**Background**

Small bakeries and produce packers still close bread and vegetable bags by hand at the end of the conveyor. They need an automatic machine that hangs beside the line, takes each passing bag neck, and closes it with a flat plastic clip from a continuous strip.

**Goals**

- Close 30 bags a minute at line speeds of 0.3 to 0.5 m/s, over two shifts a day.
- Accept necks up to 8 mm thick, with tails up to 100 mm beyond the clip. Grip the film with 10 to 50 N in total.
- Print a date on every clip.
- Suit lines whose bag necks run 240 to 280 mm above the bracket's lower shoulder, and hold the setting unaided.
- Let line staff change worn wear parts with hand tools, without disturbing a shaft bearing.

**Constraints**

- Clips: 23 mm wide, 0.8 mm thick, 22 mm pitch, joined by two small webs that break at about 100 N, with a notch between clips.
- Existing conveyor bracket: takes two 9.5 mm pins on one upright line, shoulders 225 mm apart. Its angle lock has an M6 knob.
- An optional clip reel bolts to the downstream side with two M6 screws 150 mm apart.
- Size: at most 650 mm high, 400 mm along the line and 350 mm across it. Mass: at most 30 kg.
- Supply: one 230 V socket. The lines have no compressed air.
- Electrical safety to EN 60204-1.
- Dry rooms at 5 to 35 °C, with crumbs and flour dust; wiped, never hosed.
- Volume: 150 a year. Factory cost: at most 3,500 euros.
- The maker is a small machine builder with metal-cutting and sheet-metal shops. No moulds or casting patterns can be paid for, and one fitter builds each machine with hand tools.

The designer's answer:

**What the neck and the clip ask for**

The bag never stops, so the machine has to carry the neck at line speed into the mouth of a waiting clip, then part that clip from its strip. Two forces rule the design. The film wants a gentle grip of 10 to 50 N, while the webs need about 100 N. Belts that hold film with 25 N can pull it with only about 2 × 0.5 × 25 = 25 N at a friction of 0.5, so the bag can't break off its own clip. Carrying and breaking become separate jobs.

**Belts on both sides of the clip**

One pair of belts in front of the clip would leave the tail's free end dragging. I use two pairs, one in front of the clip track and one behind, so the film enters the mouth held on both sides. The front belts' nip ends level with the near edge of the clip's 8 mm hole. The rear belts' nip runs 12.8 mm further, to draw the last folds through.

Stock XL toothed belts, 6.35 mm wide, run on 14-tooth brass pulleys. One turn moves 14 × 5.08 = 71 mm, so 0.5 m/s takes 422 rpm, which suits a stepper motor without gears. One motor drives both upper belts and another both lower ones.

An outboard bearing would steady each drive shaft, but it would have to come off with every belt. I let the pulleys overhang instead, by up to 61 mm. Allowing 230 N on the front pulley for a stalled motor and belt tension, the 12 mm journal sees 230 × 61 / 169 = 83 MPa. Hardened and tempered 420 stainless endures some 300 MPa, with a 6 mm ground radius where the shaft steps up to 13 mm.

**A nip that opens as a wedge**

The upper carriage is bolted to the frame. The lower one must give way. On a plain hinge, one end of the belts would open while the other closed. On a plain slide, a bunch at the clip would open the entry just as far, and the next tail would slip. So the lower carriage rides on a stock profile rail and also rocks 3° either way about its downstream rod. From entry to nose that gives 8.7 mm of wedge on the front belts and 9.4 mm on the rear, enough for an 8 mm neck with the entry still shut.

The upper belts stay put, so a thick neck hangs below them. A clip centred on the nip would reach only 5.5 mm down with its mouth and leave 2.5 mm of an 8 mm neck outside. So the waiting clip's middle sits 3 mm below the nip, its jaw and the break edge come down with it, and the mouth reaches 5.5 + 3 = 8.5 mm down.

Two extension springs of 1.4 mm wire, stretched 29 mm, pull 28 N each. The 3.2 kg carriage takes 31 N of that, which leaves 25 N at the nip. Each spring adds about 1 N per millimetre, so the nip reaches 40 N if the whole carriage drops 8 mm. A small third spring lifts the entry end.

**Feeding and snapping clips**

The strip runs in a channel 1 mm deep between two stainless plates. A pawl would need its own reciprocating drive and a fixed stroke. A toothed wheel can stop anywhere, and to hold the factory cost I take a stock 63.5 mm slitting saw, not a special wheel, though the verdicts give up that saving: one clip takes 22 / 31.75 rad, or 39.7°. A sensor counts the notches. A spring plunger at the shaft's far end presses the wheel into the strip with about 30 N, against a ball-bearing roller. A bought ink-jet printer marks the strip through a window higher up.

With no compressed air, an air cylinder is out for the breaker. A stepper turns an eccentric cam through 20 and 60 teeth, and the cam swings an arm. Its 6 mm of lift at a 64 mm lever becomes 10.8 mm at the jaw, 115 mm from the pivot. Breaking the webs against the return spring loads the follower with about 270 N. That is 0.8 N·m at the cam and 0.27 N·m at the motor, which is rated at 1.2 N·m. At 180 rpm the cam turns once a second, half the time that 30 bags a minute allow.

The jaw, its blade and the break plate are 420 stainless at 50 HRC. The blade is dowelled to the arm, so it returns to its place after service.

**A C-shaped frame on one screw**

The tails need an open throat, so the frame is two C-shaped side plates joined by a top plate, two crossbars and a motor shelf. A casting would need a pattern, which the brief rules out. Bent sheet would need added blocks for the bored seats and edge threads. Plate 12 mm thick takes M6 threads in its edges with 3 mm left each side. The sides and front plate weigh 4.7 kg in 6061 aluminium. In steel of that thickness they would weigh 14 kg, and the machine would reach 32 kg.

A slotted plate with clamps would drop 23 kg when loosened. I hang the machine on an M16 screw in a hexagon column, with the screw's two end pins in the conveyor bracket. Its thread climbs at 2.5°, well under the 5.7° that a friction of 0.1 can hold, so it stays put.

**Making it at 150 a year**

Frame plates and carriage mounts are milled and anodised, with seats that must agree bored in one set-up. Fits, threads and countersinks stay bare, so the screws earth the frame plates. Covers, belt plates and brackets are laser-cut 304 stainless, bent where needed; the rear cover and its louvres are punched. Rods, spacers and nuts are turned from 303 stainless bar. Gears are hobbed in 42CrMo4. Entry wheels, backing bars and the shaft housing are acetal.

Motors, belts, bearings, rail, feed saw, printer, screen, controller and the 24 V, 150 W supply are bought. Both carriages share rear carriers, belt covers, bearing plates, pulleys and belts.

**Building it**

The fitter starts at the left plate, adds the breaker and its motor shelf, then the feed shaft, and closes the frame with the top and right plates. The front plate follows with rail and column, then the track, and the jaw is set to a clip. Each carriage is built outward on its rods as a unit. The lower one goes on first, and its springs are hooked over their pegs. The supply, the remaining covers, the screen and the printer come last.

**Verdicts**

The model that follows doesn't yet have the changes asked for below; all of them hold up its release.

- Line speed: met; 0.5 m/s takes 422 rpm and, with film and backing bars dragging, about 0.8 × 40 N × 11.3 mm = 0.36 N·m of the motor's 1.9 N·m.
- 30 bags a minute over two shifts: to be tested.
- Necks of 8 mm: to be tested at the clip. The belts take them, with 16 mm of travel, and the clip's mouth reaches 8.5 mm below the upper belts. The test must take in thin necks too, because they arrive up to 3 mm above the middle of the clip's throat, and the mouth's slope has to press them down into it. The jaw leaves only 1.5 mm free above the nip, where a neck that bulges between the belts may catch.
- Tails of 100 mm: met, with about 118 mm behind the clip.
- Grip: met, 25 to 40 N up to 8 mm of opening, within 10 to 50 N.
- Date on every clip: to be tested.
- Neck height: met, 236 to 284 mm for 240 to 280 mm; the thread holds it.
- Wear parts: met for the belts; they come off forward and the shaft bearings stay untouched, but for the upper rear belt the upper carriage must first be unbolted, because the track stands in front of it. The feed saw takes longer: track, feed motor, shaft housing and top plate must come off first, and that housing is the feed shaft's bearing, so here the target is missed. The saw must give way to a wheel in two halves that come off forward once the track is away; their fixing has to be worked out, and they will cost more.
- Clip strip, bracket pins, knob and reel screws: met, with a channel of 23.6 × 1 mm, 9.5 mm pins, shoulders 225 mm apart, and M6 threads for the knob and, 150 mm apart, the reel.
- Breaking force: the drive has the torque; the webs' 100 N is to be tested.
- Size: met without the entry's guard, 550 × 314 × 282 mm, and about 600 mm high with the screw wound out and the screen leaning. The length with the guard is still to be checked against the 400 mm.
- Mass: met, about 23 of 30 kg.
- One socket, no air: met. The supply's 6.5 A isn't shown to feed four 2.8 A motors; their draw has to be worked out, and may call for a larger one.
- EN 60204-1: to be tested, after an emergency stop is added; the model has only the inlet's switch.
- Dust and temperature: to be tested; nothing is sealed, so the bearings need seals and the vents filters first.
- Cost: not costed; the parts must be priced against the 3,500 euros. Stock motors and belts, shared carriage parts and the absence of moulds serve it.

The belts' entry is open to fingers, so the machine isn't safe yet. A fixed guard must cover it, with a slot for the neck sized and spaced to ISO 13857; it may lengthen the machine, which has 400 − 314 = 86 mm in hand. The guard's shape has to be worked out with real bags: no belt pulls the neck through the slot, and loose film may jam there. The jaw can be reached through the throat's downstream side, and needs a guard inside it.

Some weak spots remain. Grip passes 50 N beyond 13 mm of opening and reaches 56 N at the stop, so the pivot housing's foot must become 4 mm longer, to end the travel at 12 mm and 48 N. The entry wheels' flanges are only 0.5 to 0.65 mm thick, with a plate 0.3 mm behind each; their life is to be tested. And on 24 V such steppers lose much of their torque above some 500 rpm, where the belts reach 0.59 m/s, so there is little speed in hand for faster lines.

design.py (build123d, millimetres) builds the pieces and their assembly, and ends with product, the parts list, where each made piece names the folder of its shop programs. Its other words: bodies: what moves as one, the first standing still; joins: how the copies of a body hold; joints: a tree, each at 0 in the pose drawn; stops: copies that meet at the end of a range; couples: gears, screws, belts and cables; followers: pushed along until they touch; springs: their two ends; cables: drawn only; order: each copy with the way it comes from, and how far; show: about six seconds of the product at work; stands: false if it is held, hung or bolted down; mounted: what a wall, door or bench holds; yearly: how many are made in a year; spec: the ratings, loads, sizes and flows of such a product; aside: pushed off its place meanwhile. Part 1 of 3:

FILE: design.py
"""Automatic bag clip closer, left version. Bags run toward +x; heights count from the underside of the frame."""
import math

from build123d import *


# Metric coarse threads
PITCH = {3: 0.5, 4: 0.7, 5: 0.8, 6: 1, 8: 1.25, 10: 1.5, 12: 1.75, 16: 2}
CLEAR = {3: 3.4, 4: 4.5, 5: 5.5, 6: 6.6, 10: 11}

# Dowels 5 m6, and their reamed holes
DOWEL, DOWEL_L, DOWEL_TIGHT, DOWEL_FREE, DOWEL_SLOT = 5, 16, 4.98, 5.02, 0.6

# Frame
PLATE, SHEET = 12, 1.5
WIDTH, DEPTH, HEIGHT = 140, 249, 372
SIDES = (PLATE / 2, WIDTH - PLATE / 2)
INSIDE = WIDTH - 2 * PLATE
NIP = 222
THROAT_Y, THROAT_LOW, THROAT_HIGH, LIP_Z = 117, 154, 282, 264
FRONT_Y = 27
LOWER_Y = FRONT_Y + PLATE
FRONT_LEFT, FRONT_RIGHT, FRONT_STEP = -113, 155, 133
FRONT_ZS = (25, 76, 127)
SPARE_X = 149
TOP_YS, TOP_SCREW_Z = (38, 125, 212), HEIGHT - 6.5
BAR_W, BAR_PITCH = 40, 24
FOOT_BAR = (234, 30)
HATCH, HATCH_SIZE, HATCH_T = (138, 65), (168, 104), 2
HATCH_SCREWS = [(HATCH[0] + a * 89, HATCH[1] + b * 55) for a in (-1, 1) for b in (-1, 1)]
REAR_SCREWS = [(x, z) for x in SIDES for z in (60, 200, 345)]
BOTTOM_SCREWS = [(x, y) for x in SIDES for y in (75, 205)]
LOUVRE, LOUVRES, LOUVRE_Z, LOUVRE_PITCH = (80, 10, 5), 5, 260, 18
REEL_HOLES = [(135, 190), (135, 340)]  # for the post of the reel holder
HEAD_COVER_YS, HEAD_SCREW_YS, HEAD_SCREW_Z = (15, 112), (32, 95), 288.5
THROAT_WALL, COVER_GAP = THROAT_Y - 0.3, 0.4
THROAT_LIP, THROAT_SCREWS = (26, 112, 139), [(34.5, 146), (103.5, 146)]
CABLE_HOLES, CABLE_HOLE = [(168, 296), (222, 200)], 20
CABLE_BEND, CABLE_X = 17, 28  # inside the left plate the cables turn down on a radius of over three times their size
SHELF_CABLE_HOLE = (CABLE_X, CABLE_HOLES[0][0])
P_CLIPS, P_CLIP_R, P_CLIP_LEG = [(CABLE_HOLES[0][0], 232), (CABLE_HOLES[1][0], 155)], 8.3, 14
P_CLIP_SCREWS = [(y + P_CLIP_LEG, z) for y, z in P_CLIPS]

# Stepper motors, NEMA 23
MOTOR, MOTOR_PITCH, PILOT, MOTOR_SHAFT, SHAFT_OUT, FLANGE = 56.4, 47.14, 38.1, 6.35, 21, 5
SHORT_MOTOR, LONG_MOTOR, DRIVE_L = 54, 76, 21
SHAFT_FLAT = MOTOR_SHAFT / 2 - 0.5

# Clip track
BACK_T, COVER_T, CHANNEL = 3, 5, 1
TRACK_Y = -BACK_T - COVER_T
TRACK_X, TOWER_W, TOWER_TOP, TRACK_TOP = 63.5, 63.5, 476, 371
COVER_W, COVER_LOW = 113, 247
PRINT_WINDOW, PRINT_Z, BACK_WINDOW_W = (42, 27.5), 436, 21.5
WINDOW_X = TRACK_X - PRINT_WINDOW[0] / 2
LEAD_ZS, LEAD_DEPTH, LEAD_ANGLE = (TOWER_TOP + 1, PRINT_Z - PRINT_WINDOW[1] / 2 + 1), 2.6, 30  # ramps at the mouth and the window's sill
MOUTH_FLARE = (2, 8)
BACK_SCREWS = [(x, z) for x in SIDES for z in (271, 365)]
BACK_SPARES = [(x, 296) for x in SIDES]
COVER_SCREWS = [(x, z) for x in (25, 113) for z in (263.5, 309.5, 355.5)]
TOWER_SCREWS = [(TRACK_X + a * 26, z) for a in (-1, 1) for z in (406, 457)]
CLIP_X, CLIP_L, CLIP_PITCH, CLIP_T, CLIPS = 43, 23, 22, 0.8, 8
CHANNEL_XS = (CLIP_X - 0.3, CLIP_X + CLIP_L + 0.3)
CLIP_Y = -BACK_T - (CHANNEL - CLIP_T) / 2
CLIP_Z = NIP - 3  # the waiting clip's middle; the upper belts stay put, so its mouth must reach 8 below them
BREAK_Z = CLIP_Z + CLIP_PITCH / 2
BREAK_SCREWS = [(x, BREAK_Z + 7) for x in (73, 116)]
BREAK_LAND, BREAK_STEP, APRON_XS = (CLIP_X + CLIP_L + 0.5, BREAK_Z + 1), CHANNEL + 0.1, (55, 65)
SENSOR_SLOT, SENSOR_Z, SENSOR_SUNK, SENSOR_SCREW_X = (55, 97), 304.5, 2, 70
SENSOR_EYE_X, SENSOR_CABLE_X = 57.5, 93
TIE_HOLES = [(x, SENSOR_Z + a * 9) for x in (72, 76.5) for a in (-1, 1)]
BLOCK_W, BLOCK_H, BLOCK_OUT, BLOCK_SCREW = 12.5, 27, 15, (8, 9)
BLOCK_SEAT, BLOCK_SUNK, HEAD_SUNK = (27, 29), 0.4, 0.3  # a milled seat sets the roller's gap, whatever the sheet's thickness
BLOCK_Y = TRACK_Y + BLOCK_SUNK
ROLLER_PIN, ROLLER_ROOM = 5, 17.5
ROLLER_Y = CLIP_Y - CLIP_T - 8

# Clip feed
WHEEL_D, WHEEL_T, WHEEL_BORE, WHEEL_TEETH, WHEEL_ROOM = 63.5, 1.45, 12.7, 72, 5
FEED = (CLIP_Y + WHEEL_D / 2, 332)
WHEEL_X = TRACK_X - WHEEL_T / 2
COUPLING_X, COUPLING_L, COUPLING_D, COUPLING_SCREWS = 10, 26, 20, (4.5, 21.5)
FEED_START, FEED_THREAD, FEED_END, JOURNAL = 23, 41, 154, 12
FEED_COLLAR, FEED_RELIEF, FEED_FLAT, FEED_FLAT_L = 25, 9.4, 3.5, 13
HOUSING_T, PLUNGER_D, PLUNGER_L, HOUSING_BACK = 16, 8, 14, 62
HOUSING_SCREWS = [(u, v) for u in (16, 44) for v in (-12, 12)]

# Breaker
SHELF_YS, SHELF_Z, SHELF_SCREW_YS = (135, 246), 282, (147, 190)
MODULE, PINION_TEETH, GEAR_TEETH, GEAR_T, BACKLASH = 1, 20, 60, 8, 0.1
CAM_R, CAM_THROW, CAM_FILLET, HUB_H = 16, 3, 1, 21
PIVOT_D, BUSH_WALL, END_FLOAT = 12, 1, 0.3
BUSH_D, PIVOT_L, CAM_Z = PIVOT_D + 2 * BUSH_WALL, HUB_H + 2 * BUSH_WALL + END_FLOAT, SHELF_Z + BUSH_WALL
PIVOT_SEAT, PIVOT_JOURNAL, PIVOT_GROOVE = PIVOT_D + 0.03, PIVOT_D - 0.02, (11.5, 1.1)  # circlip DIN 471
BREAKER_T, ARM_W, ARM_Z, ARM_NOSE, ARM_TAIL = 6, 16, 305, 52, 64
BREAKER_X = CLIP_X - 0.5 - BREAKER_T
ARM = (BREAKER_X + BREAKER_T + ARM_W / 2, 112)
ARM_BAR_Z = ARM_Z - BUSH_WALL - PLATE / 2
ARM_SCREWS, ARM_DOWELS, ARM_SPRING_Y, SPRING_SEAT, SPRING_SEAT_D = (-39, -29), (-47, -21), 43, 4, 11
LEG_YS, JAW_SCREW_Y, JAW_SCREW_ZS = (1.5, 7), 4, (23, 33)  # the jaw's heights count from the waiting clip's middle
JAW_ZS, TOE_X, HEEL_X, HEEL_W = (4.5, CLIP_PITCH / 2 - 0.7, 37), BREAKER_X + BREAKER_T, CLIP_X + CLIP_L + 0.1, 3
TOE_Y, HEEL_Y, BED_Y, TAB_Y, TAB_W = -6, -4.5, -2.7, 1, 10  # the jaw's four levels
ARM_MID = ARM_Z + HUB_H / 2
FOLLOWER = (ARM[0], ARM[1] + ARM_TAIL)
CAM = (FOLLOWER[0] + 11 + CAM_R - CAM_THROW, FOLLOWER[1])
PINION = (CAM[0], CAM[1] + MODULE * (PINION_TEETH + GEAR_TEETH) / 2)
HOME_R, HOME_HOLE, HOME_GAP, HOME_PITCH = 20.5, 10.5, 1, 1  # the sensor finds this hole when the breaker is back
HOME = (CAM[0] - HOME_R, CAM[1])
PINION_HUB, PINION_HUB_D, PINION_SCREW_Z = 10, 16, 5

# Belt carriages: places are (x, distance from the nip), the lower carriage mirrors the upper
XL_PITCH, XL_LAND, XL_BACK, XL_TOOTH, BELT_W, BELT_TEETH = 5.08, 0.254, 0.776, 1.27, 6.35, (110, 115)
BELT_T = XL_TOOTH + XL_LAND + XL_BACK
PULLEY_TEETH, PULLEY_W = 14, 7.2
PULLEY_R = PULLEY_TEETH * XL_PITCH / (2 * math.pi)
ENTRY_R, IDLER_R = 20, 11
WHEEL_SEAT = 2 * IDLER_R - 0.09  # pressed on a 608 bearing; cover and carrier keep it there
ENTRY_W, ENTRY_GROOVE, ENTRY_FLANGE, ENTRY_FLARE = 7.9, 6.6, 1.2, 0.15  # two flanges, lower than the belt's back, keep it on its line
ENTRY, MIDDLE, DRIVE = (-119.5, ENTRY_R + BELT_T), (-71, 24), (-49.5, 42)
NOSES = [(x, IDLER_R + BELT_T) for x in (47.5, 60.3)]  # the longer rear belts draw the neck right through the clip's throat
IDLERS = [(ENTRY, MIDDLE, nose) for nose in NOSES]
RODS = [(-86, 38), (-11.4, 30.3)]
ROD_D, ROD_NOSE, SPACER_D, SHAFT_D, SHAFT_NOSE = 16, 8, 13, 13, 12
ROD_TAPS, ROD_SUNK = (15, 11), 3  # the rods stand in seats that are bored with the motor's
BELT_COVER_T, BELT_ROOM, CARRIER_T, NUT_AF = 2, 8.5, 3, 12.7
COVER_YS = (-24, 10)
ROOM_YS = [y + BELT_COVER_T + BELT_ROOM for y in COVER_YS]
BELT_YS = [y - BELT_ROOM / 2 for y in ROOM_YS]
CARRIER_YS = [y + CARRIER_T for y in ROOM_YS]
ROD_END = COVER_YS[0] + BELT_COVER_T + 0.6  # short of the cover, so that the end screw clamps the stack
PULLEY_FLAT, PULLEY_FLAT_L = SHAFT_NOSE / 2 - 0.5, 5  # for the pulleys' set screws
SHAFT_START, SHAFT_END, SHAFT_BORE, SHAFT_SCREWS = 4, -21.5, 19, (5, 12)
SHAFT_JOURNAL, SHAFT_BLEND = SHAFT_NOSE - 0.02, 6  # the pulleys overhang the bearing, so the step behind it is a long radius
SHAFT_BLEND_L = math.sqrt(SHAFT_BLEND ** 2 - (SHAFT_BLEND - (SHAFT_D - SHAFT_JOURNAL) / 2) ** 2)
BACKING, BACKING_SCREWS = (-96, 34, 9.5), [(-85, 6), (22, 6)]
BEARING_Y, BEARING_PLATE_T, ROD_BOSS = 48, 8, 13
BEARING_SEAT, BEARING_W, ROD_BORE = 24.03, 6, ROD_D + 0.05  # a 6901 bearing is bonded in
MOUNT_Y, MOUNT_T, EAR_ZS = 120, 14, (0, 88)
MOUNT_DOWEL_ZS = (18, 58)
FINGER, FINGER_STOP, FINGER_T, FINGER_LIFT = (-52, 15), (-34, 13), 2, 14
BUSH_BASE, BUSH_L = 4.6, 7
BAG_SENSOR, BAG_BEAM, BAG_SENSOR_SCREWS = (-29, 22), 2.5, [(-33, 38), (-25, 38)]

# Slide of the lower carriage
RAIL_ZS, RAIL_SCREW_ZS, RAIL_H, SLIDER_Z, SLIDER_PITCH = (5, 145), (15, 75, 135), 28, 95, 26
SLIDE_Y, YIELD, SLIDE_TOP = LOWER_Y + RAIL_H, 16, -78
SPRING_XS, POST_Z, PEG_Z, POST_D = (DRIVE[0] - 28.5, DRIVE[0] + 28.5), 125, 18, 7
POST_AF, POST_GROOVE, SPRING_Y = 8, 5, SLIDE_Y - 8
POST, PEG = (RAIL_H - 2, 15, SPRING_Y - LOWER_Y), (13, 3, SLIDE_Y - SPRING_Y)  # length, hexagon, groove

# The lower carriage rocks about its downstream rod, so that a bunch at the clip leaves the entry shut; places are (x, height over the nip)
ROCK, ROCK_T, ROCK_BORE = (RODS[1][0], -RODS[1][1]), 25, ROD_D + 2 * BUSH_WALL
ROCK_Y, LOWER_MOUNT_Y, LOWER_MOUNT_LOW = SLIDE_Y - ROCK_T, SLIDE_Y + BUSH_WALL, -73
ROCK_JOURNAL, ROCK_JOURNAL_ZS = ROD_D - 0.05, (ROD_SUNK, ROD_SUNK + ROCK_T + 2 * BUSH_WALL + END_FLOAT)  # ground, with 0.07 of play in the bushes
ROCK_SCREWS, ROCK_STOP, ROCK_STOP_HOLE = [(-10, -55), (-10, -70)], (-26, -56), 8.1
ROCK_SPRING_AT, ROCK_SEAT_D, ROCK_SEATS = (-82, SLIDE_Y + 6.5), 7.5, (19, 3)  # its depths in the slide plate and the mount
MOTOR_YS = {1: MOUNT_Y + MOUNT_T, -1: LOWER_MOUNT_Y + PLATE}
BEARING_YS = {1: BEARING_Y, -1: ROCK_Y - BUSH_WALL - END_FLOAT}
SHAFT_STEPS = {s: MOTOR_YS[s] - BEARING_YS[s] - 1 for s in (1, -1)}  # from the motor's face

# Coil springs: wire, outer diameter and fitted length
NIP_WIRE = 1.4
HOOK_ZS = (PEG_Z - (POST_GROOVE + NIP_WIRE) / 2, POST_Z + (POST_GROOVE + NIP_WIRE) / 2)  # the hooks bear on the far sides of their grooves
NIP_SPRING = (NIP_WIRE, 10.5, round(HOOK_ZS[1] - HOOK_ZS[0], 1))
ROCK_SPRING = (0.9, 7, sum(ROCK_SEATS) + LOWER_MOUNT_LOW - SLIDE_TOP)
RETURN_SPRING = (1.8, 10, ARM[0] - ARM_W / 2 - PLATE + 2 * SPRING_SEAT)
PLUNGER_SPRING = (0.8, 7.6, 22)

# Touch screen
CASE, CASE_W, CASE_H, CASE_D, CASE_SEAM = (-83.5, 64, 439.5), 139, 129, 60, 33
CASE_SIDE_T, CASE_FLANGE, CASE_INSET, CASE_FRONT_Z, CASE_TOP_YS = 2, 15, 7, 51.5, (25, 41)
BEZEL, SCREEN_BODY, SCREEN_UP = (125, 90), (104, 76, 30), 1
BRACKET_T, BRACKET_BOLTS, SCREEN_LEAN = 6, [(100, 322), (112, 348)], 20
BRACKET_SCREWS = [(110, 392), (110, 487), (84, 487), (84, 392)]
BRACKET_X = CASE[0] + CASE_W / 2
CASE_GROMMET = (-36, 110)

# Printer
STAND_X, STAND_END, STAND_YS, STAND_TOP, STAND_T = 15, 121, (30, 103), 447, 3
PRINTER_YS, PRINTER_Z, STAND_SLOT = (54, 91.5), 428.5, (408, 433)
STAND_SCREWS, STAND_SHIFT, PRINTER_ZS = [(85, 46), (85, 87)], (-14, 26), (393, 426, 462)

# Height adjustment
COLUMN_AF, COLUMN_L, COLUMN_BORE, COLUMN_THREAD, COLUMN_ZS = 26, 152, 16.5, 36, (12, 44, 76, 108)
COLUMN_CHAMFER = (12.7, 1.6)  # from this radius, at 30 degrees
COLUMN = (122, FRONT_Y - COLUMN_AF / 2)
BASE = 44  # the height screw's foot stands this far under the frame
SCREW_AF, SCREW_PIN, SCREW_NECK, SCREW_ZS = 19, 9.5, 13, (-14, 46, 200, 211, 219)
# a threaded collar under the waist steadies the screw in the column, and meets the stop screw before the top rises into the bags' way
HEIGHT_STOP_Z, WAIST_D = 60, 12.4
WAIST_ZS = (HEIGHT_STOP_Z - 3, COLUMN_L - COLUMN_THREAD)

# Electrics
SUPPLY, SUPPLY_SCREWS = (159, 97, 30), [(a * 58.5, b * 38.5) for a in (-1, 1) for b in (-1, 1)]
CONTROLLER, CONTROLLER_SCREWS = (110, 90, 70), [(-48, -35), (48, 35)]
INLET, INLET_CUT = (WIDTH / 2, 95), (27.5, 47.5)
EARTH_XS = (72, 98)

LOW = (Align.CENTER, Align.CENTER, Align.MIN)
HIGH = (Align.CENTER, Align.CENTER, Align.MAX)


# Places whose z axis looks the named way
def front(x, y, z):
    return Location(Plane((x, y, z), (1, 0, 0), (0, -1, 0)))


def back(x, y, z):
    return Location(Plane((x, y, z), (1, 0, 0), (0, 1, 0)))


def right(x, y, z):
    return Location(Plane((x, y, z), (0, 1, 0), (1, 0, 0)))


def left(x, y, z):
    return Location(Plane((x, y, z), (0, 1, 0), (-1, 0, 0)))


def up(x, y, z):
    return Pos(x, y, z)


def down(x, y, z):
    return Location(Plane((x, y, z), (1, 0, 0), (0, 0, -1)))


def on(z, points, way=up):
    return [way(x, y, z) for x, y in points]


def motor_holes(centre):
    return [(centre[0] + a * MOTOR_PITCH / 2, centre[1] + b * MOTOR_PITCH / 2) for a in (-1, 1) for b in (-1, 1)]


# Features; a hole goes in against its place's z axis
def drill(places, d, depth):
    with Locations(*places):
        Cylinder(d / 2, depth, align=HIGH, mode=Mode.SUBTRACT)


def tap(places, m, depth):
    drill(places, m, depth)
    drill(places, m - PITCH[m], depth + 3 * PITCH[m])


def countersink(places, m, depth, sunk=0):
    drill(places, CLEAR[m], depth)
    with Locations(*places):
        Cone(0, 1.12 * m + sunk, 1.12 * m + sunk, align=HIGH, mode=Mode.SUBTRACT)


def cut_holes(points, d):
    with Locations(*points):
        Circle(d / 2, mode=Mode.SUBTRACT)


def dowel_holes(first, second):
    """A reamed hole and a short slot in line with it, so that both dowels go in."""
    with BuildSketch(mode=Mode.PRIVATE) as both:
        with Locations(first):
            Circle(DOWEL_FREE / 2)
        with Locations(second):
            SlotCenterToCenter(DOWEL_SLOT, DOWEL_FREE, rotation=Vector(1, 0).get_angle(Vector(second) - Vector(first)))
    return both.sketch


def outline(*corners):
    """A polygon of (x, y) or (x, y, corner radius)."""
    with BuildSketch(mode=Mode.PRIVATE) as shape:
        Polygon(*[c[:2] for c in corners], align=None)
        for x, y, r in [c for c in corners if len(c) == 3]:
            fillet(shape.vertices().sort_by_distance((x, y, 0))[0], r)
    return shape.sketch


def wrap(wheels):
    """The straights and arcs of a band round (centre, radius) wheels, anticlockwise; a negative radius lies outside it."""
    runs = []
    for (a, ra), (b, rb) in zip(wheels, wheels[1:] + wheels[:1]):
        way = Vector(b) - Vector(a)
        normal = way.normalized().rotate(Axis.Z, -math.degrees(math.acos((ra - rb) / way.length)))
        runs.append((Vector(a) + normal * ra, Vector(b) + normal * rb))
    edges = []
    for (start, end), (onward, _) in zip(runs, runs[1:] + runs[:1]):
        edges += [Edge.make_line(start, end), Edge.make_tangent_arc(end, end - start, onward)]
    return Wire(edges)


def hull(*wheels):
    return Face(wrap(list(wheels)))


def turned(*profile):
    """A piece of revolution about z from its (radius, z) corners."""
    with BuildPart(mode=Mode.PRIVATE) as piece:
        with BuildSketch(Plane.XZ):
            Polygon(*profile, align=None)
        revolve(axis=Axis.Z)
    return piece.part


def hex_bar(af, low, high):
    with BuildPart(mode=Mode.PRIVATE) as bar:
        with BuildSketch(Plane.XY.offset(low)):
            RegularPolygon(af / 2, 6, major_radius=False)
        extrude(amount=high - low)
    return bar.part


def bent(points, t):
    """The section of a sheet with square bends of radius t, from the corners of its middle line."""
    with BuildSketch(mode=Mode.PRIVATE) as section:
        with BuildLine():
            FilletPolyline(*points, radius=1.5 * t)
        trace(line_width=t)
    return section.sketch


def make_ring(bore, outside, length):
    with BuildPart() as ring:
        Cylinder(outside / 2, length, align=LOW)
        Hole(bore / 2)
    return ring.part


def make_spring(wire, outer, length):
    return make_ring(outer - 2 * wire, outer, length)


def make_nip_spring():  # the coils as a tube, the hooks as rings that end at the middle of their wire
    wire, outer, length = NIP_SPRING
    r, bore = (outer - wire) / 2, outer - 2 * wire
    with BuildPart() as spring:
        with Locations((0, 0, bore)):
            add(make_spring(wire, outer, length - 2 * bore))
        with Locations(front(0, 0, r), front(0, 0, length - r)):
            Torus(r, wire / 2)
        Cylinder(outer, length, align=LOW, mode=Mode.INTERSECT)
    return spring.part


# ---- Frame
FRAME_SCREWS = ([(y, TOP_SCREW_Z) for y in TOP_YS] + [(y, SHELF_Z - PLATE / 2) for y in SHELF_SCREW_YS]
                + [(ARM[1] + a * BAR_PITCH / 2, ARM_BAR_Z) for a in (-1, 1)] + [(FOOT_BAR[0], FOOT_BAR[1] + a * BAR_PITCH / 2) for a in (-1, 1)])

def side_plate(outer_face):
    with BuildPart() as plate:
        with BuildSketch():
            add(outline((LOWER_Y, 0), (DEPTH, 0), (DEPTH, HEIGHT), (0, HEIGHT), (0, LIP_Z), (PLATE, LIP_Z, 2), (PLATE, THROAT_HIGH, 6),
                        (THROAT_Y, THROAT_HIGH, 6), (THROAT_Y, THROAT_LOW, 6), (LOWER_Y, THROAT_LOW)))
            with Locations(HATCH):
                RectangleRounded(*HATCH_SIZE, 6, mode=Mode.SUBTRACT)
        extrude(amount=PLATE)
        countersink(outer_face(FRAME_SCREWS), 5, PLATE)
        drill(on(PLATE, HATCH_SCREWS + [(y, HEAD_SCREW_Z) for y in HEAD_SCREW_YS]), 4, PLATE)
        tap([left(0, z, PLATE / 2) for _, z in BACK_SCREWS[:2] + BACK_SPARES[:1]], 5, PLATE)
        tap([left(LOWER_Y, z, PLATE / 2) for z in FRONT_ZS], 6, 15)
        tap([right(DEPTH, z, PLATE / 2) for _, z in REAR_SCREWS[:3]], 4, 8)
        tap([front(y, 0, PLATE / 2) for _, y in BOTTOM_SCREWS[:2]], 4, 8)
    return plate.part


def make_left_plate():
    with BuildPart() as plate:
        add(side_plate(lambda points: on(0, points, down)))
        drill(on(PLATE, [FEED]), PILOT + 0.1, PLATE)
        drill(on(PLATE, motor_holes(FEED)), 5, PLATE)
        drill(on(PLATE, BRACKET_BOLTS), 10, PLATE)
        drill(on(PLATE, [(MOUNT_Y + MOUNT_T / 2, NIP + h) for h in EAR_ZS]), 6, PLATE)
        with BuildSketch():
            add(dowel_holes(*[(MOUNT_Y + MOUNT_T / 2, NIP + h) for h in MOUNT_DOWEL_ZS]))
        extrude(amount=PLATE, mode=Mode.SUBTRACT)
        drill(on(PLATE, CABLE_HOLES), CABLE_HOLE, PLATE)
        tap(on(PLATE, P_CLIP_SCREWS), 5, 6.5)
        drill([up(ARM[1] + ARM_SPRING_Y, ARM_MID, PLATE)], SPRING_SEAT_D, SPRING_SEAT)
    return plate.part

def make_right_plate():
    with BuildPart() as plate:
        add(side_plate(lambda points: on(PLATE, points)))
        drill(on(PLATE, [FEED]), JOURNAL + 3, PLATE)
        drill(on(PLATE, [(FEED[0] + u, FEED[1] + v) for u, v in HOUSING_SCREWS]), 5, PLATE)
        tap(on(PLATE, REEL_HOLES), 6, 7)
    return plate.part


def make_top_plate():
    with BuildPart() as plate:
        with Locations((WIDTH / 2, DEPTH / 2)):
            Box(INSIDE, DEPTH, PLATE, align=LOW)
        with BuildSketch(), Locations((TRACK_X, FEED[0])):  # room for the feed wheel
            SlotOverall(46, 10, rotation=90)
        extrude(amount=WHEEL_ROOM, mode=Mode.SUBTRACT)
        drill(on(PLATE, STAND_SCREWS), 5, PLATE)
        tap([way(x, y, TOP_SCREW_Z - HEIGHT + PLATE) for way, x in ((left, PLATE), (right, WIDTH - PLATE)) for y in TOP_YS], 5, 10)
    return plate.part


def make_front_plate():
    top = THROAT_LOW - SHEET
    with BuildPart() as plate:
        with BuildSketch():
            add(outline((FRONT_LEFT, 0, 25), (FRONT_RIGHT, 0, 5), (FRONT_RIGHT, top, 5), (-30, top, 20), (-66, FRONT_STEP, 20), (FRONT_LEFT, FRONT_STEP, 25)))
        extrude(amount=PLATE)
        countersink(on(PLATE, [(x, z) for x in SIDES for z in FRONT_ZS]), 6, PLATE)
        drill(on(PLATE, [(COLUMN[0], z) for z in (*COLUMN_ZS, HEIGHT_STOP_Z)]), CLEAR[6], PLATE)
        drill(on(PLATE, [(SPARE_X, z) for z in FRONT_ZS]), 6, PLATE)
        drill(on(PLATE, THROAT_SCREWS + [(x, POST_Z) for x in SPRING_XS]), 5, PLATE)
        drill(on(PLATE, [(DRIVE[0], z) for z in RAIL_SCREW_ZS]), 4, PLATE)
        tap([left(FRONT_LEFT, 60, PLATE / 2)], 6, 14)  # for the knob of the conveyor's angle lock
    return plate.part


def make_crossbar():
    with BuildPart() as bar:
        Box(INSIDE, BAR_W, PLATE)
        drill([up(ARM[0] - WIDTH / 2, 0, PLATE / 2)], PIVOT_D, PLATE)  # the arm's pivot in one bar, the earth screws in the other
        drill([up(x - WIDTH / 2, 0, PLATE / 2) for x in EARTH_XS], 6, PLATE)
        tap([way(a * INSIDE / 2, b * BAR_PITCH / 2, 0) for way, a in ((left, -1), (right, 1)) for b in (-1, 1)], 5, 10)
    return bar.part


def make_motor_shelf():
    with BuildPart() as shelf:
        with Locations((WIDTH / 2, sum(SHELF_YS) / 2)):
            Box(INSIDE, SHELF_YS[1] - SHELF_YS[0], PLATE, align=HIGH)
        drill(on(0, [PINION]), PILOT + 0.1, PLATE)
        drill(on(0, motor_holes(PINION)), 5, PLATE)
        drill(on(0, [CAM]), PIVOT_D, PLATE)
        drill(on(0, [HOME]), 8, PLATE)  # M8 x 1
        drill(on(0, [SHELF_CABLE_HOLE]), CABLE_HOLE, PLATE)
        tap([way(x, y, -PLATE / 2) for way, x in ((left, PLATE), (right, WIDTH - PLATE)) for y in SHELF_SCREW_YS], 5, 10)
    return shelf.part


def make_rear_cover():
    length, width, height = LOUVRE
    with BuildPart() as cover:
        with BuildSketch():
            with Locations((WIDTH / 2, HEIGHT / 2)):
                Rectangle(WIDTH - 2, HEIGHT - 2)
            cut_holes(REAR_SCREWS, CLEAR[4])
            with Locations(INLET):
                RectangleRounded(*INLET_CUT, 1, mode=Mode.SUBTRACT)
        extrude(amount=SHEET)
        for z, mode in ((0, Mode.ADD), (SHEET, Mode.SUBTRACT)):  # hoods that open downward
            with Locations((WIDTH / 2, LOUVRE_Z, z)), GridLocations(0, LOUVRE_PITCH, 1, LOUVRES), Locations(Rot(-90, 0, 0)):
                Wedge(length, height, width, height, 0, length - height, 0, align=(Align.CENTER, Align.MIN, Align.CENTER), mode=mode)
    return cover.part


def make_bottom_cover():
    with BuildPart() as cover:
        with BuildSketch(), Locations((WIDTH / 2, (LOWER_Y + DEPTH) / 2)):
            RectangleRounded(WIDTH - 2, DEPTH - LOWER_Y - 2, 3)
            with GridLocations(0, 14, 1, 10):
                SlotOverall(80, 3, mode=Mode.SUBTRACT)
        extrude(amount=SHEET)
        drill(on(SHEET, BOTTOM_SCREWS), CLEAR[4], SHEET)
    return cover.part


def side_cover(screws, m):
    with BuildPart() as cover:
        with BuildSketch():
            with Locations(HATCH):
                RectangleRounded(HATCH_SIZE[0] + 24, HATCH_SIZE[1] + 20, 6)
                cut_holes(screws, CLEAR[m])
            cut_holes(HATCH_SCREWS, CLEAR[4])
        extrude(amount=HATCH_T)
    return cover.part


def make_left_cover():
    return side_cover(CONTROLLER_SCREWS, 4)


def make_right_cover():
    return side_cover(SUPPLY_SCREWS, 3)


def make_throat_cover():
    x0, x1, lip_z = THROAT_LIP
    lip, floor, wall = FRONT_Y - SHEET / 2, THROAT_LOW + SHEET / 2, THROAT_WALL - SHEET / 2
    with BuildPart() as cover:
        with BuildSketch(Plane.YZ):
            add(bent([(lip, lip_z), (lip, floor), (wall, floor), (wall, THROAT_HIGH - 2 * SHEET - COVER_GAP)], SHEET))
        extrude(amount=WIDTH)
        with Locations((x0 - WIDTH / 2, 0, THROAT_LOW), (x1 + WIDTH / 2, 0, THROAT_LOW)):
            Box(WIDTH, 2 * LOWER_Y, 40, mode=Mode.SUBTRACT)
        with Locations(*[(x, THROAT_Y, z) for x in (0, WIDTH) for z in (THROAT_LOW, THROAT_HIGH)]):  # room for the side plates' round corners
            Box(2 * (PLATE + COVER_GAP), 13, 13, mode=Mode.SUBTRACT)
        fillet(cover.edges().filter_by(Axis.Y).group_by(Axis.Z)[0], 4)
        drill([front(x, FRONT_Y - SHEET, z) for x, z in THROAT_SCREWS], CLEAR[5], SHEET)
    return cover.part


def make_head_cover():
    floor, top = THROAT_HIGH - 1.5 * SHEET, HEAD_SCREW_Z + 7
    x0, x1 = PLATE + COVER_GAP, WIDTH - PLATE - COVER_GAP
    with BuildPart() as cover:
        with BuildSketch(Plane.XZ.offset(-HEAD_COVER_YS[1])):
            add(bent([(-SHEET / 2, top), (-SHEET / 2, floor), (WIDTH + SHEET / 2, floor), (WIDTH + SHEET / 2, top)], SHEET))
        extrude(amount=HEAD_COVER_YS[1] - HEAD_COVER_YS[0])
        fillet(cover.edges().filter_by(Axis.X).group_by(Axis.Z)[-1], 6)
        with BuildSketch(Plane.XY.offset(floor - SHEET / 2)):  # shuts the head under the feed wheel, but for the breaker's slot of 8
            add(outline((x0, 8), (APRON_XS[0], 8, 1), (APRON_XS[0], 1, 1), (x1, 1), (x1, THROAT_WALL), (x0, THROAT_WALL)))
        extrude(amount=SHEET)
        drill([left(-SHEET, y, HEAD_SCREW_Z) for y in HEAD_SCREW_YS], CLEAR[4], WIDTH + 2 * SHEET)
    return cover.part


# ---- Clip track
def track_outline(width, low, foot_r, window):
    x0, x1, t0, t1 = (WIDTH - width) / 2, (WIDTH + width) / 2, TRACK_X - TOWER_W / 2, TRACK_X + TOWER_W / 2
    with BuildSketch(mode=Mode.PRIVATE) as track:
        add(outline((x0, low, foot_r), (x1, low, foot_r), (x1, TRACK_TOP, 1.5), (t1, TRACK_TOP, 3), (t1, TOWER_TOP, 3),
                    (t0, TOWER_TOP, 3), (t0, TRACK_TOP, 3), (x0, TRACK_TOP, 1.5)))
        with Locations((WINDOW_X + window / 2, PRINT_Z)):
            RectangleRounded(window, PRINT_WINDOW[1], 2.5, mode=Mode.SUBTRACT)
    return track.sketch


def lead_in(place, length, depth):
    """A ramp for the strip: a wide vee along x from the place, with round ends."""
    r = depth / math.tan(math.radians(LEAD_ANGLE))
    with BuildPart(mode=Mode.PRIVATE) as vee:
        with BuildSketch(Plane.YZ):
            Polygon((-r, 0), (0, -depth), (r, 0), align=None)
        extrude(amount=length)
        with Locations((0, 0), (length, 0)):
            Cone(0, r, depth, align=HIGH)
    add(place * vee.part, mode=Mode.SUBTRACT)


BACK_LEADS = list(zip(LEAD_ZS, (CLIP_L, BACK_WINDOW_W - 3)))  # height and length


def track_back_blank():
    with BuildSketch(mode=Mode.PRIVATE) as blank:
        add(track_outline(WIDTH, BREAK_Z, 10, BACK_WINDOW_W))
        with Locations((TRACK_X, FEED[1])):
            SlotOverall(34, 5.5, rotation=90, mode=Mode.SUBTRACT)
        cut_holes([(SENSOR_EYE_X, SENSOR_Z)], CLEAR[6])  # nothing reflects behind a notch of the strip
        cut_holes(BACK_SCREWS + BACK_SPARES + [(SENSOR_CABLE_X, SENSOR_Z)], CLEAR[5])
        cut_holes([(SENSOR_SCREW_X, SENSOR_Z)], CLEAR[3])
        cut_holes(COVER_SCREWS, 5)
        cut_holes(TOWER_SCREWS + BREAK_SCREWS, 4)
    return blank.sketch


def make_track_back():
    with BuildPart() as plate:
        extrude(track_back_blank(), amount=BACK_T)
        for z, length in BACK_LEADS:
            lead_in(up(CLIP_X, z, BACK_T), length, LEAD_DEPTH)
    return plate.part


BLOCK_SCREWS = [(TRACK_X + a * BLOCK_SCREW[0], FEED[1] + b * BLOCK_SCREW[1]) for a in (-1, 1) for b in (-1, 1)]


def track_cover_blank():
    with BuildSketch(mode=Mode.PRIVATE) as blank:
        add(track_outline(COVER_W, COVER_LOW, 1.5, PRINT_WINDOW[0]))
        with Locations((TRACK_X, FEED[1])):
            RectangleRounded(6.5, 17, 1, mode=Mode.SUBTRACT)
        cut_holes(COVER_SCREWS + [(SENSOR_CABLE_X, SENSOR_Z)], CLEAR[5])
    return blank.sketch


def make_track_cover():
    (x0, x1), (flare, long) = CHANNEL_XS, MOUTH_FLARE
    with BuildPart() as cover:
        extrude(track_cover_blank(), amount=COVER_T)
        with BuildSketch():  # the strip's channel
            add(outline((x0, COVER_LOW), (x1, COVER_LOW), (x1, TOWER_TOP - long), (x1 + flare, TOWER_TOP), (x0 - flare, TOWER_TOP), (x0, TOWER_TOP - long)))
        extrude(amount=CHANNEL, mode=Mode.SUBTRACT)
        for z in LEAD_ZS:
            lead_in(down(CLIP_X, z, 0), CLIP_L, CHANNEL + LEAD_DEPTH)
        with BuildSketch(Plane.XY.offset(COVER_T)), Locations((TRACK_X, FEED[1])):
            RectangleRounded(*BLOCK_SEAT, 2.5)
        extrude(amount=-BLOCK_SUNK, mode=Mode.SUBTRACT)
        with BuildSketch(Plane.XY.offset(COVER_T)), Locations((sum(SENSOR_SLOT) / 2, SENSOR_Z)):
            RectangleRounded(SENSOR_SLOT[1] - SENSOR_SLOT[0], 8, 2.5)
        extrude(amount=-SENSOR_SUNK, mode=Mode.SUBTRACT)
        countersink(on(COVER_T, TOWER_SCREWS), 4, COVER_T)
        for x, z in BLOCK_SCREWS:
            countersink([down(x, z, CHANNEL if x < TRACK_X else 0)], 3, COVER_T, HEAD_SUNK)
        drill(on(COVER_T, TIE_HOLES + [(SENSOR_EYE_X, SENSOR_Z)]), 2.8, COVER_T)
        drill(on(COVER_T, [(SENSOR_SCREW_X, SENSOR_Z)]), 3, COVER_T)
    return cover.part


def make_break_plate():
    """Its land backs the second clip while the first is broken off; its apron lies in front of the clip that is being filled."""
    (a0, a1), x1, low, top = APRON_XS, (WIDTH + COVER_W) / 2, CLIP_Z + JAW_ZS[0], COVER_LOW - 0.3
    with BuildPart() as plate:
        with BuildSketch():
            add(outline((CLIP_X, BREAK_Z, 1), (a0, BREAK_Z, 1), (a0, low, 1), (a1, low, 1), (a1, BREAK_Z, 1), (x1, BREAK_Z, 2), (x1, top, 1), (CLIP_X, top, 1)))
        extrude(amount=BACK_T)
        with BuildSketch():
            add(outline((0, CLIP_Z), (WIDTH, CLIP_Z), (WIDTH, BREAK_LAND[1]), BREAK_LAND, (BREAK_LAND[0], COVER_LOW), (0, COVER_LOW)))
        extrude(amount=BREAK_STEP, mode=Mode.SUBTRACT)
        countersink(on(BACK_T, BREAK_SCREWS), 4, BACK_T)
    return plate.part


def make_roller_block():
    """One half; z = 0 is the split, y = 0 lies on its seat in the track cover."""
    pin = BLOCK_Y - ROLLER_Y
    with BuildPart() as block:
        with BuildSketch():
            add(outline((-BLOCK_H / 2, 0), (BLOCK_H / 2, 0), (BLOCK_H / 2, 6, 2), (8.5, BLOCK_OUT, 2), (-8.5, BLOCK_OUT, 2), (-BLOCK_H / 2, 6, 2)))
        extrude(amount=BLOCK_W)
        drill([down(0, pin, 0)], ROLLER_ROOM, 2.7)
        drill([down(0, pin, 0)], ROLLER_PIN, BLOCK_W)
        drill([back(0, BLOCK_OUT, BLOCK_SCREW[0])], 3, BLOCK_OUT - pin)
        tap([front(b * BLOCK_SCREW[1], 0, BLOCK_SCREW[0]) for b in (-1, 1)], 3, 8)
    return block.part


# ---- Clip feed
def make_feed_shaft():
    """The lock nut clamps the wheel against the collar."""
    seat, end = WHEEL_X + WHEEL_T, WIDTH - PLATE - 6
    r, j, relief, collar = WHEEL_BORE / 2 - 0.02, JOURNAL / 2 - 0.03, FEED_RELIEF / 2, FEED_COLLAR / 2
    with BuildPart() as shaft:
        add(turned((0, FEED_START), (3.48, FEED_START), (3.98, FEED_START + 0.5), (3.98, FEED_THREAD), (relief, FEED_THREAD), (6, FEED_THREAD + 6 - relief),
                   (6, seat - 5), (relief, seat - 5), (relief, seat - 2), (r, seat - 2), (r, seat), (collar - 0.5, seat), (collar, seat + 0.5),
                   (collar, end - 0.5), (collar - 0.5, end), (j, end), (j, FEED_END - 1), (j - 1, FEED_END), (0, FEED_END)))
        with Locations((0, FEED_FLAT + 5, FEED_START)):  # flat for the coupling's screw
            Box(10, 10, FEED_FLAT_L, align=LOW, mode=Mode.SUBTRACT)
    return shaft.part


def make_shaft_housing():
    mid = HOUSING_T / 2
    with BuildPart() as housing:
        with BuildSketch():
            add(outline((-16, -18, 15), (HOUSING_BACK, -18, 4), (HOUSING_BACK, 18, 4), (-16, 18, 15)))
            SlotOverall(JOURNAL + 2.1, JOURNAL + 0.1, mode=Mode.SUBTRACT)
            cut_holes(HOUSING_SCREWS, CLEAR[5])
        extrude(amount=HOUSING_T)
        drill([right(HOUSING_BACK, 0, mid)], PLUNGER_D + 0.5, HOUSING_BACK)
        drill([right(HOUSING_BACK, 0, mid)], 10, 24)
    return housing.part


def make_plunger():
    r = PLUNGER_D / 2 + 0.15
    return turned((0, 0), (r - 0.5, 0), (r, 0.5), (r, PLUNGER_L), (2.5, PLUNGER_L), (2.5, PLUNGER_L + 5.5), (2, PLUNGER_L + 6), (0, PLUNGER_L + 6))


# ---- Breaker
def gear_outline(teeth):
    pitch = MODULE * teeth / 2
    base, root, tip = pitch * math.cos(math.radians(20)), pitch - 1.25 * MODULE, pitch + MODULE

    def flank(r, side):
        a, a0 = math.acos(min(1, base / r)), math.radians(20)
        half = (math.pi * MODULE / 2 - BACKLASH) / (2 * pitch) + math.tan(a0) - a0 - math.tan(a) + a
        return Vector(r * math.cos(half), side * r * math.sin(half))

    edges, step = [], 360 / teeth
    radii = (root, pitch, tip)
    tooth = [Edge.make_three_point_arc(*[flank(r, -1) for r in radii]), Edge.make_line(flank(tip, -1), flank(tip, 1)),
             Edge.make_three_point_arc(*[flank(r, 1) for r in radii[::-1]]), Edge.make_line(flank(root, 1), flank(root, -1).rotate(Axis.Z, step))]
    for k in range(teeth):
        edges += [e.rotate(Axis.Z, k * step) for e in tooth]
    return Face(Wire(edges))


def make_pinion():
    with BuildPart() as pinion:
        Cylinder(PINION_HUB_D / 2, PINION_HUB, align=LOW)
        with BuildSketch(Plane.XY.offset(PINION_HUB)):
            add(gear_outline(PINION_TEETH))
        extrude(amount=GEAR_T)
        Hole(MOTOR_SHAFT / 2 + 0.01)
        drill([back(0, PINION_HUB_D / 2, PINION_SCREW_Z)], 4, PINION_HUB_D / 2)
    return pinion.part


def make_cam_gear():
    with BuildPart() as gear:
        with BuildSketch():
            add(gear_outline(GEAR_TEETH))
        extrude(amount=GEAR_T)
        with Locations((CAM_THROW, 0)):
            Cylinder(CAM_R, HUB_H, align=LOW)
        fillet(gear.edges().filter_by(lambda e: e.is_closed and abs(e.center().Z - GEAR_T) < 0.01), CAM_FILLET)
        Hole(BUSH_D / 2)
        drill([up(-HOME_R, 0, GEAR_T)], HOME_HOLE, GEAR_T)
    return gear.part

def make_breaker_arm():
    w = ARM_W / 2
    with BuildPart() as arm:
        with BuildSketch():
            add(outline((-w, -ARM_NOSE, 2), (w, -ARM_NOSE, 2), (w, -14, 10), (w + 3, -7, 10), (w + 3, 7, 10), (w, 14, 10), (w, ARM_TAIL + w, 7),
                        (-w, ARM_TAIL + w, 7), (-w, 14, 10), (-w - 3, 7, 10), (-w - 3, -7, 10), (-w, -14, 10)))
            cut_holes([(0, 0)], BUSH_D)
            cut_holes([(0, ARM_TAIL)], CLEAR[5])
        extrude(amount=HUB_H)
        drill([left(-w, y, HUB_H / 2) for y in ARM_SCREWS], 5, ARM_W)
        drill([left(-w, y, HUB_H / 2) for y in ARM_DOWELS], DOWEL_TIGHT, ARM_W)
        drill([left(-w, ARM_SPRING_Y, HUB_H / 2)], SPRING_SEAT_D, SPRING_SEAT)
    return arm.part


def make_pivot_pin():
    """Pressed in flush with the underside of its plate; z = 0 is the plate's top."""
    seat, r, groove, edge = PIVOT_SEAT / 2, PIVOT_JOURNAL / 2, PIVOT_GROOVE[0] / 2, PIVOT_L + PIVOT_GROOVE[1]
    return turned((0, -PLATE), (seat - 0.5, -PLATE), (seat, 1 - PLATE), (seat, 0), (r, 0), (r, PIVOT_L), (groove, PIVOT_L), (groove, edge),
                  (r, edge), (r, edge + 1.5), (r - 0.5, edge + 2.5), (0, edge + 2.5))


def make_breaker():
    """Dowelled to the arm; its leg carries the jaw behind the track."""
    (y0, y1), foot, tail = LEG_YS, CLIP_Z + JAW_ZS[1] + 4, ARM[1] + ARM_DOWELS[1] + 5
    with BuildPart() as breaker:
        with BuildSketch():
            add(outline((y0, foot), (y1, foot), (y1, 286, 6), (56, ARM_Z + 1, 20), (tail, ARM_Z + 1, 3), (tail, ARM_Z + 20, 3), (54, ARM_Z + 20, 20), (y0, 302, 8)))
            cut_holes([(ARM[1] + y, ARM_MID) for y in ARM_SCREWS], CLEAR[5])
            add(dowel_holes(*[(ARM[1] + y, ARM_MID) for y in ARM_DOWELS]), mode=Mode.SUBTRACT)
            cut_holes([(JAW_SCREW_Y, CLIP_Z + z) for z in JAW_SCREW_ZS], 3)
        extrude(amount=BREAKER_T)
    return breaker.part

def jaw_pocket():
    """The clip's room between toe and heel, with a lead-in at the top."""
    low, lead = JAW_ZS[0] - 6, JAW_ZS[1] - 1.5
    return outline((TOE_X, low, 4), (HEEL_X, low, 4), (HEEL_X, lead), (HEEL_X + 8, lead + 12, 4), (TOE_X - 8, lead + 12, 4), (TOE_X, lead))


def make_breaker_jaw():
    """The waiting clip lies on the bed, and the heel backs it against the belts. The toe pushes it off its webs, while the heel swings 2 back and lets it go."""
    (low, high, top), end = JAW_ZS, HEEL_X + HEEL_W
    with BuildPart() as jaw:
        with BuildSketch():
            add(outline((BREAKER_X, low, 1), (end, low, 1), (end, high, 1), (TOE_X + TAB_W, high, 3.5), (TOE_X + TAB_W, top, 2), (TOE_X, top, 2),
                        (TOE_X, high, 3.5), (BREAKER_X, high, 1)))
        extrude(amount=LEG_YS[1] - TOE_Y)
        for y, room in ((TAB_Y, outline((0, high), (WIDTH, high), (WIDTH, top), (0, top))), (BED_Y, jaw_pocket()),
                        (HEEL_Y, outline((HEEL_X - 1, low), (end, low), (end, high), (HEEL_X - 1, high)))):
            with BuildSketch(Plane.XY.offset(LEG_YS[1] - y)):
                add(room)
            extrude(amount=y - TOE_Y, mode=Mode.SUBTRACT)
        drill([right(TOE_X + TAB_W, z, LEG_YS[1] - JAW_SCREW_Y) for z in JAW_SCREW_ZS], CLEAR[3], TAB_W)
    return jaw.part


# ---- Belt carriages
def belt_plate_outline(nose):
    return hull((ENTRY, ENTRY[1] - 0.6), (nose, nose[1] - 0.6), (DRIVE, 12.6))


def carrier(nose):
    with BuildPart() as plate:
        with BuildSketch():
            add(belt_plate_outline(nose))
            cut_holes(RODS, ROD_NOSE + 0.2)
            cut_holes([DRIVE], SHAFT_NOSE + 2.5)
            cut_holes([MIDDLE, nose], CLEAR[5])
            cut_holes(BACKING_SCREWS, CLEAR[3])
            with Locations((ENTRY[0] + 3, ENTRY[1])):
                SlotCenterToCenter(12, CLEAR[5], mode=Mode.SUBTRACT)
        extrude(amount=CARRIER_T)
    return plate.part


def make_carrier():
    return carrier(NOSES[0])


def make_rear_carrier():
    return carrier(NOSES[1])


def make_finger_carrier():
    with BuildPart() as plate:
        add(make_carrier())
        drill(on(CARRIER_T, [FINGER, FINGER_STOP]), 4, CARRIER_T)
        drill(on(CARRIER_T, BAG_SENSOR_SCREWS), 3, CARRIER_T)
    return plate.part


def belt_cover(nose, rod_hole):
    half, tip = NUT_AF / 2 + 0.15, 19
    flat = tip - half * math.tan(math.radians(30))
    with BuildPart() as cover:
        with BuildSketch():
            add(belt_plate_outline(nose))
            cut_holes(RODS, rod_hole)
            cut_holes([MIDDLE, nose], 15.2)
            with Locations((ENTRY[0] + 3, ENTRY[1])):  # holds the entry wheel's nut against turning
                Polygon((-tip, 0), (-flat, -half), (flat, -half), (tip, 0), (flat, half), (-flat, half), align=None, mode=Mode.SUBTRACT)
        extrude(amount=BELT_COVER_T)
    return cover.part


def make_front_belt_cover():
    return belt_cover(NOSES[0], CLEAR[5])


def make_rear_belt_cover():
    with BuildPart() as cover:
        add(belt_cover(NOSES[1], ROD_NOSE + 0.2))
        drill(on(BELT_COVER_T, [DRIVE]), 20, BELT_COVER_T)
    return cover.part


def make_short_spacer():
    return make_ring(ROD_NOSE + 0.2, SPACER_D, BELT_ROOM)


def make_long_spacer():
    return make_ring(ROD_NOSE + 0.2, SPACER_D, COVER_YS[1] - CARRIER_YS[0])


def make_pulley_nut():
    """z = 0 bears on the inner ring of a 608 bearing."""
    with BuildPart() as nut:
        add(turned((0, -6.7), (3.7, -6.7), (4, -6.4), (4, 0), (5.75, 0), (5.75, 0.5), (0, 0.5)))
        add(hex_bar(NUT_AF, 0.5, 0.5 + BELT_COVER_T))
        Hole(2.5)
    return nut.part


def make_entry_wheel():
    side, groove, rim = ENTRY_W / 2, ENTRY_GROOVE / 2, ENTRY_R + ENTRY_FLANGE
    half = [(ENTRY_R, groove), (rim, groove + ENTRY_FLARE), (rim, side), (WHEEL_SEAT / 2, side)]
    return turned(*half, *[(r, -z) for r, z in half[::-1]])


def pulley_gap():  # an XL tooth gap on +x, with a round root that suits an end mill
    centre, root = PULLEY_R - XL_LAND - XL_TOOTH, 0.85
    return hull(((centre, 0), root), ((centre + 4, 0), root + 4 * math.sin(math.radians(25))))


def make_pulley():
    with BuildPart() as pulley:
        with BuildSketch():
            Circle(PULLEY_R - XL_LAND)
            with PolarLocations(0, PULLEY_TEETH, start_angle=180 / PULLEY_TEETH):
                add(pulley_gap(), mode=Mode.SUBTRACT)
            Circle(SHAFT_NOSE / 2 + 0.01, mode=Mode.SUBTRACT)
        extrude(amount=PULLEY_W / 2, both=True)
        drill([back(0, PULLEY_R, 0)], 3, PULLEY_R)  # a set screw under one gap
    return pulley.part


def make_backing_bar():
    x0, x1, top = BACKING
    low = BELT_T + 0.05
    with BuildPart() as bar:
        with BuildSketch():
            add(outline((x0, top, 1.5), (x0, low + 2, 1.5), (x0 + 8, low, 20), (x1 - 8, low, 20), (x1, low + 2, 1.5), (x1, top, 1.5)))
            cut_holes(BACKING_SCREWS, 3)
        extrude(amount=8)
    return bar.part


def rod(mount_y):
    """z = 0 stands in the mount."""
    step, tip = mount_y + ROD_SUNK - CARRIER_YS[1], mount_y + ROD_SUNK - ROD_END
    r, nose = ROD_D / 2, ROD_NOSE / 2
    with BuildPart() as piece:
        add(turned((0, 0), (r - 0.5, 0), (r, 0.5), (r, step - 0.5), (r - 0.5, step), (nose, step), (nose, tip - 0.4), (nose - 0.4, tip), (0, tip)))
        tap([down(0, 0, 0)], 6, ROD_TAPS[0])
        tap([up(0, 0, tip)], 5, ROD_TAPS[1])
    return piece.part


def make_upper_rod():
    return rod(MOUNT_Y)


def make_lower_rod():
    start, end = ROCK_JOURNAL_ZS
    with BuildPart() as piece:
        add(rod(LOWER_MOUNT_Y))
        with Locations((0, 0, start)):
            add(make_ring(ROCK_JOURNAL, ROD_D + 1, end - start), mode=Mode.SUBTRACT)
    return piece.part


def drive_shaft(s):
    """z = 0 lies on the motor's face."""
    start, step, tip = SHAFT_START, SHAFT_STEPS[s], MOTOR_YS[s] - SHAFT_END
    r, nose = SHAFT_D / 2, SHAFT_JOURNAL / 2
    with BuildPart() as shaft:
        with BuildSketch(Plane.XZ):
            with BuildLine():
                side = Polyline((nose, step), (nose, tip - 0.4), (nose - 0.4, tip), (0, tip), (0, start), (r - 0.4, start), (r, start + 0.4), (r, step - SHAFT_BLEND_L))
                TangentArc(side @ 0, side @ 1, tangent=(0, -1))
            make_face()
        revolve(axis=Axis.Z)
        drill([down(0, 0, start)], MOTOR_SHAFT + 0.02, SHAFT_BORE)
        drill([back(0, r, start + z) for z in SHAFT_SCREWS], 3, r)
        with Locations(*[(0, PULLEY_FLAT + 1, MOTOR_YS[s] - y) for y in BELT_YS]):
            Box(SHAFT_D, 2, PULLEY_FLAT_L, mode=Mode.SUBTRACT)
    return shaft.part


def make_upper_shaft():
    return drive_shaft(1)


def make_lower_shaft():
    return drive_shaft(-1)


def make_bearing_plate():
    with BuildPart() as plate:
        with BuildSketch():
            add(hull((RODS[0], ROD_BOSS), (RODS[1], ROD_BOSS), (DRIVE, 15)))
            cut_holes(RODS, ROD_BORE)
            cut_holes([DRIVE], 21)
        extrude(amount=BEARING_PLATE_T)
        drill(on(BEARING_PLATE_T, [DRIVE]), BEARING_SEAT, BEARING_W)
        drill([front(x, h - ROD_BOSS - 2, BEARING_PLATE_T / 2) for x, h in RODS], 4, ROD_BOSS)
    return plate.part


def motor_seat(flip, t):
    centre = (DRIVE[0], flip * DRIVE[1])
    drill(on(t, [centre]), PILOT + 0.1, t)
    drill(on(t, motor_holes(centre)), 5, t)
    drill(on(t, [(x, flip * h) for x, h in RODS]), CLEAR[6], t)
    drill(on(t, [(x, flip * h) for x, h in RODS]), ROD_BORE, ROD_SUNK)


def make_upper_mount():
    low, high = EAR_ZS[0] - 8, EAR_ZS[1] + 8
    with BuildPart() as mount:
        with BuildSketch():
            add(outline((0, low), (0, high), (-PLATE, high, 2), (-PLATE, 73, 6), (-80, 73, 8), (-80, 57, 6), (-99, 46, 10), (-99, 29, 10),
                        (-78, 12, 8), (-PLATE, 12, 6), (-PLATE, low, 2)))
        extrude(amount=MOUNT_T)
        motor_seat(1, MOUNT_T)
        drill([right(0, h, MOUNT_T / 2) for h in EAR_ZS], CLEAR[6], PLATE)
        drill([right(0, h, MOUNT_T / 2) for h in MOUNT_DOWEL_ZS], DOWEL_TIGHT, DOWEL_L / 2 + 2)
    return mount.part


def make_lower_mount():
    low = LOWER_MOUNT_LOW
    with BuildPart() as mount:
        with BuildSketch():
            add(outline((-92, low, 5), (-19, low, 6), (-19, -43, 6), (0.5, -43, 8), (0.5, -20, 6), (-18, -12, 6), (-78, -12, 8), (-99, -29, 10), (-99, -46, 10)))
            cut_holes([ROCK_STOP], DOWEL_TIGHT)
        extrude(amount=PLATE)
        motor_seat(-1, PLATE)
        drill([front(ROCK_SPRING_AT[0], low, MOTOR_YS[-1] - ROCK_SPRING_AT[1])], ROCK_SEAT_D, ROCK_SEATS[1])
    return mount.part


def make_pivot_housing():
    """Its foot lands on a spring post at the end of the slide's travel; a dowel in the wide hole ends the rocking."""
    foot = POST_Z + POST_AF / 2 + YIELD - NIP + 6
    with BuildPart() as housing:
        with BuildSketch():
            add(hull((ROCK, 12), (ROCK_STOP, 8), ((-24, foot), 6), ((-9.5, foot), 6)))
            cut_holes([ROCK], ROCK_BORE)
            cut_holes([ROCK_STOP], ROCK_STOP_HOLE)
        extrude(amount=ROCK_T)
        tap(on(0, ROCK_SCREWS, down), 5, 15)
    return housing.part


SLIDER_SCREWS = [(DRIVE[0] + a * SLIDER_PITCH / 2, SLIDER_Z + b * SLIDER_PITCH / 2) for a in (-1, 1) for b in (-1, 1)]
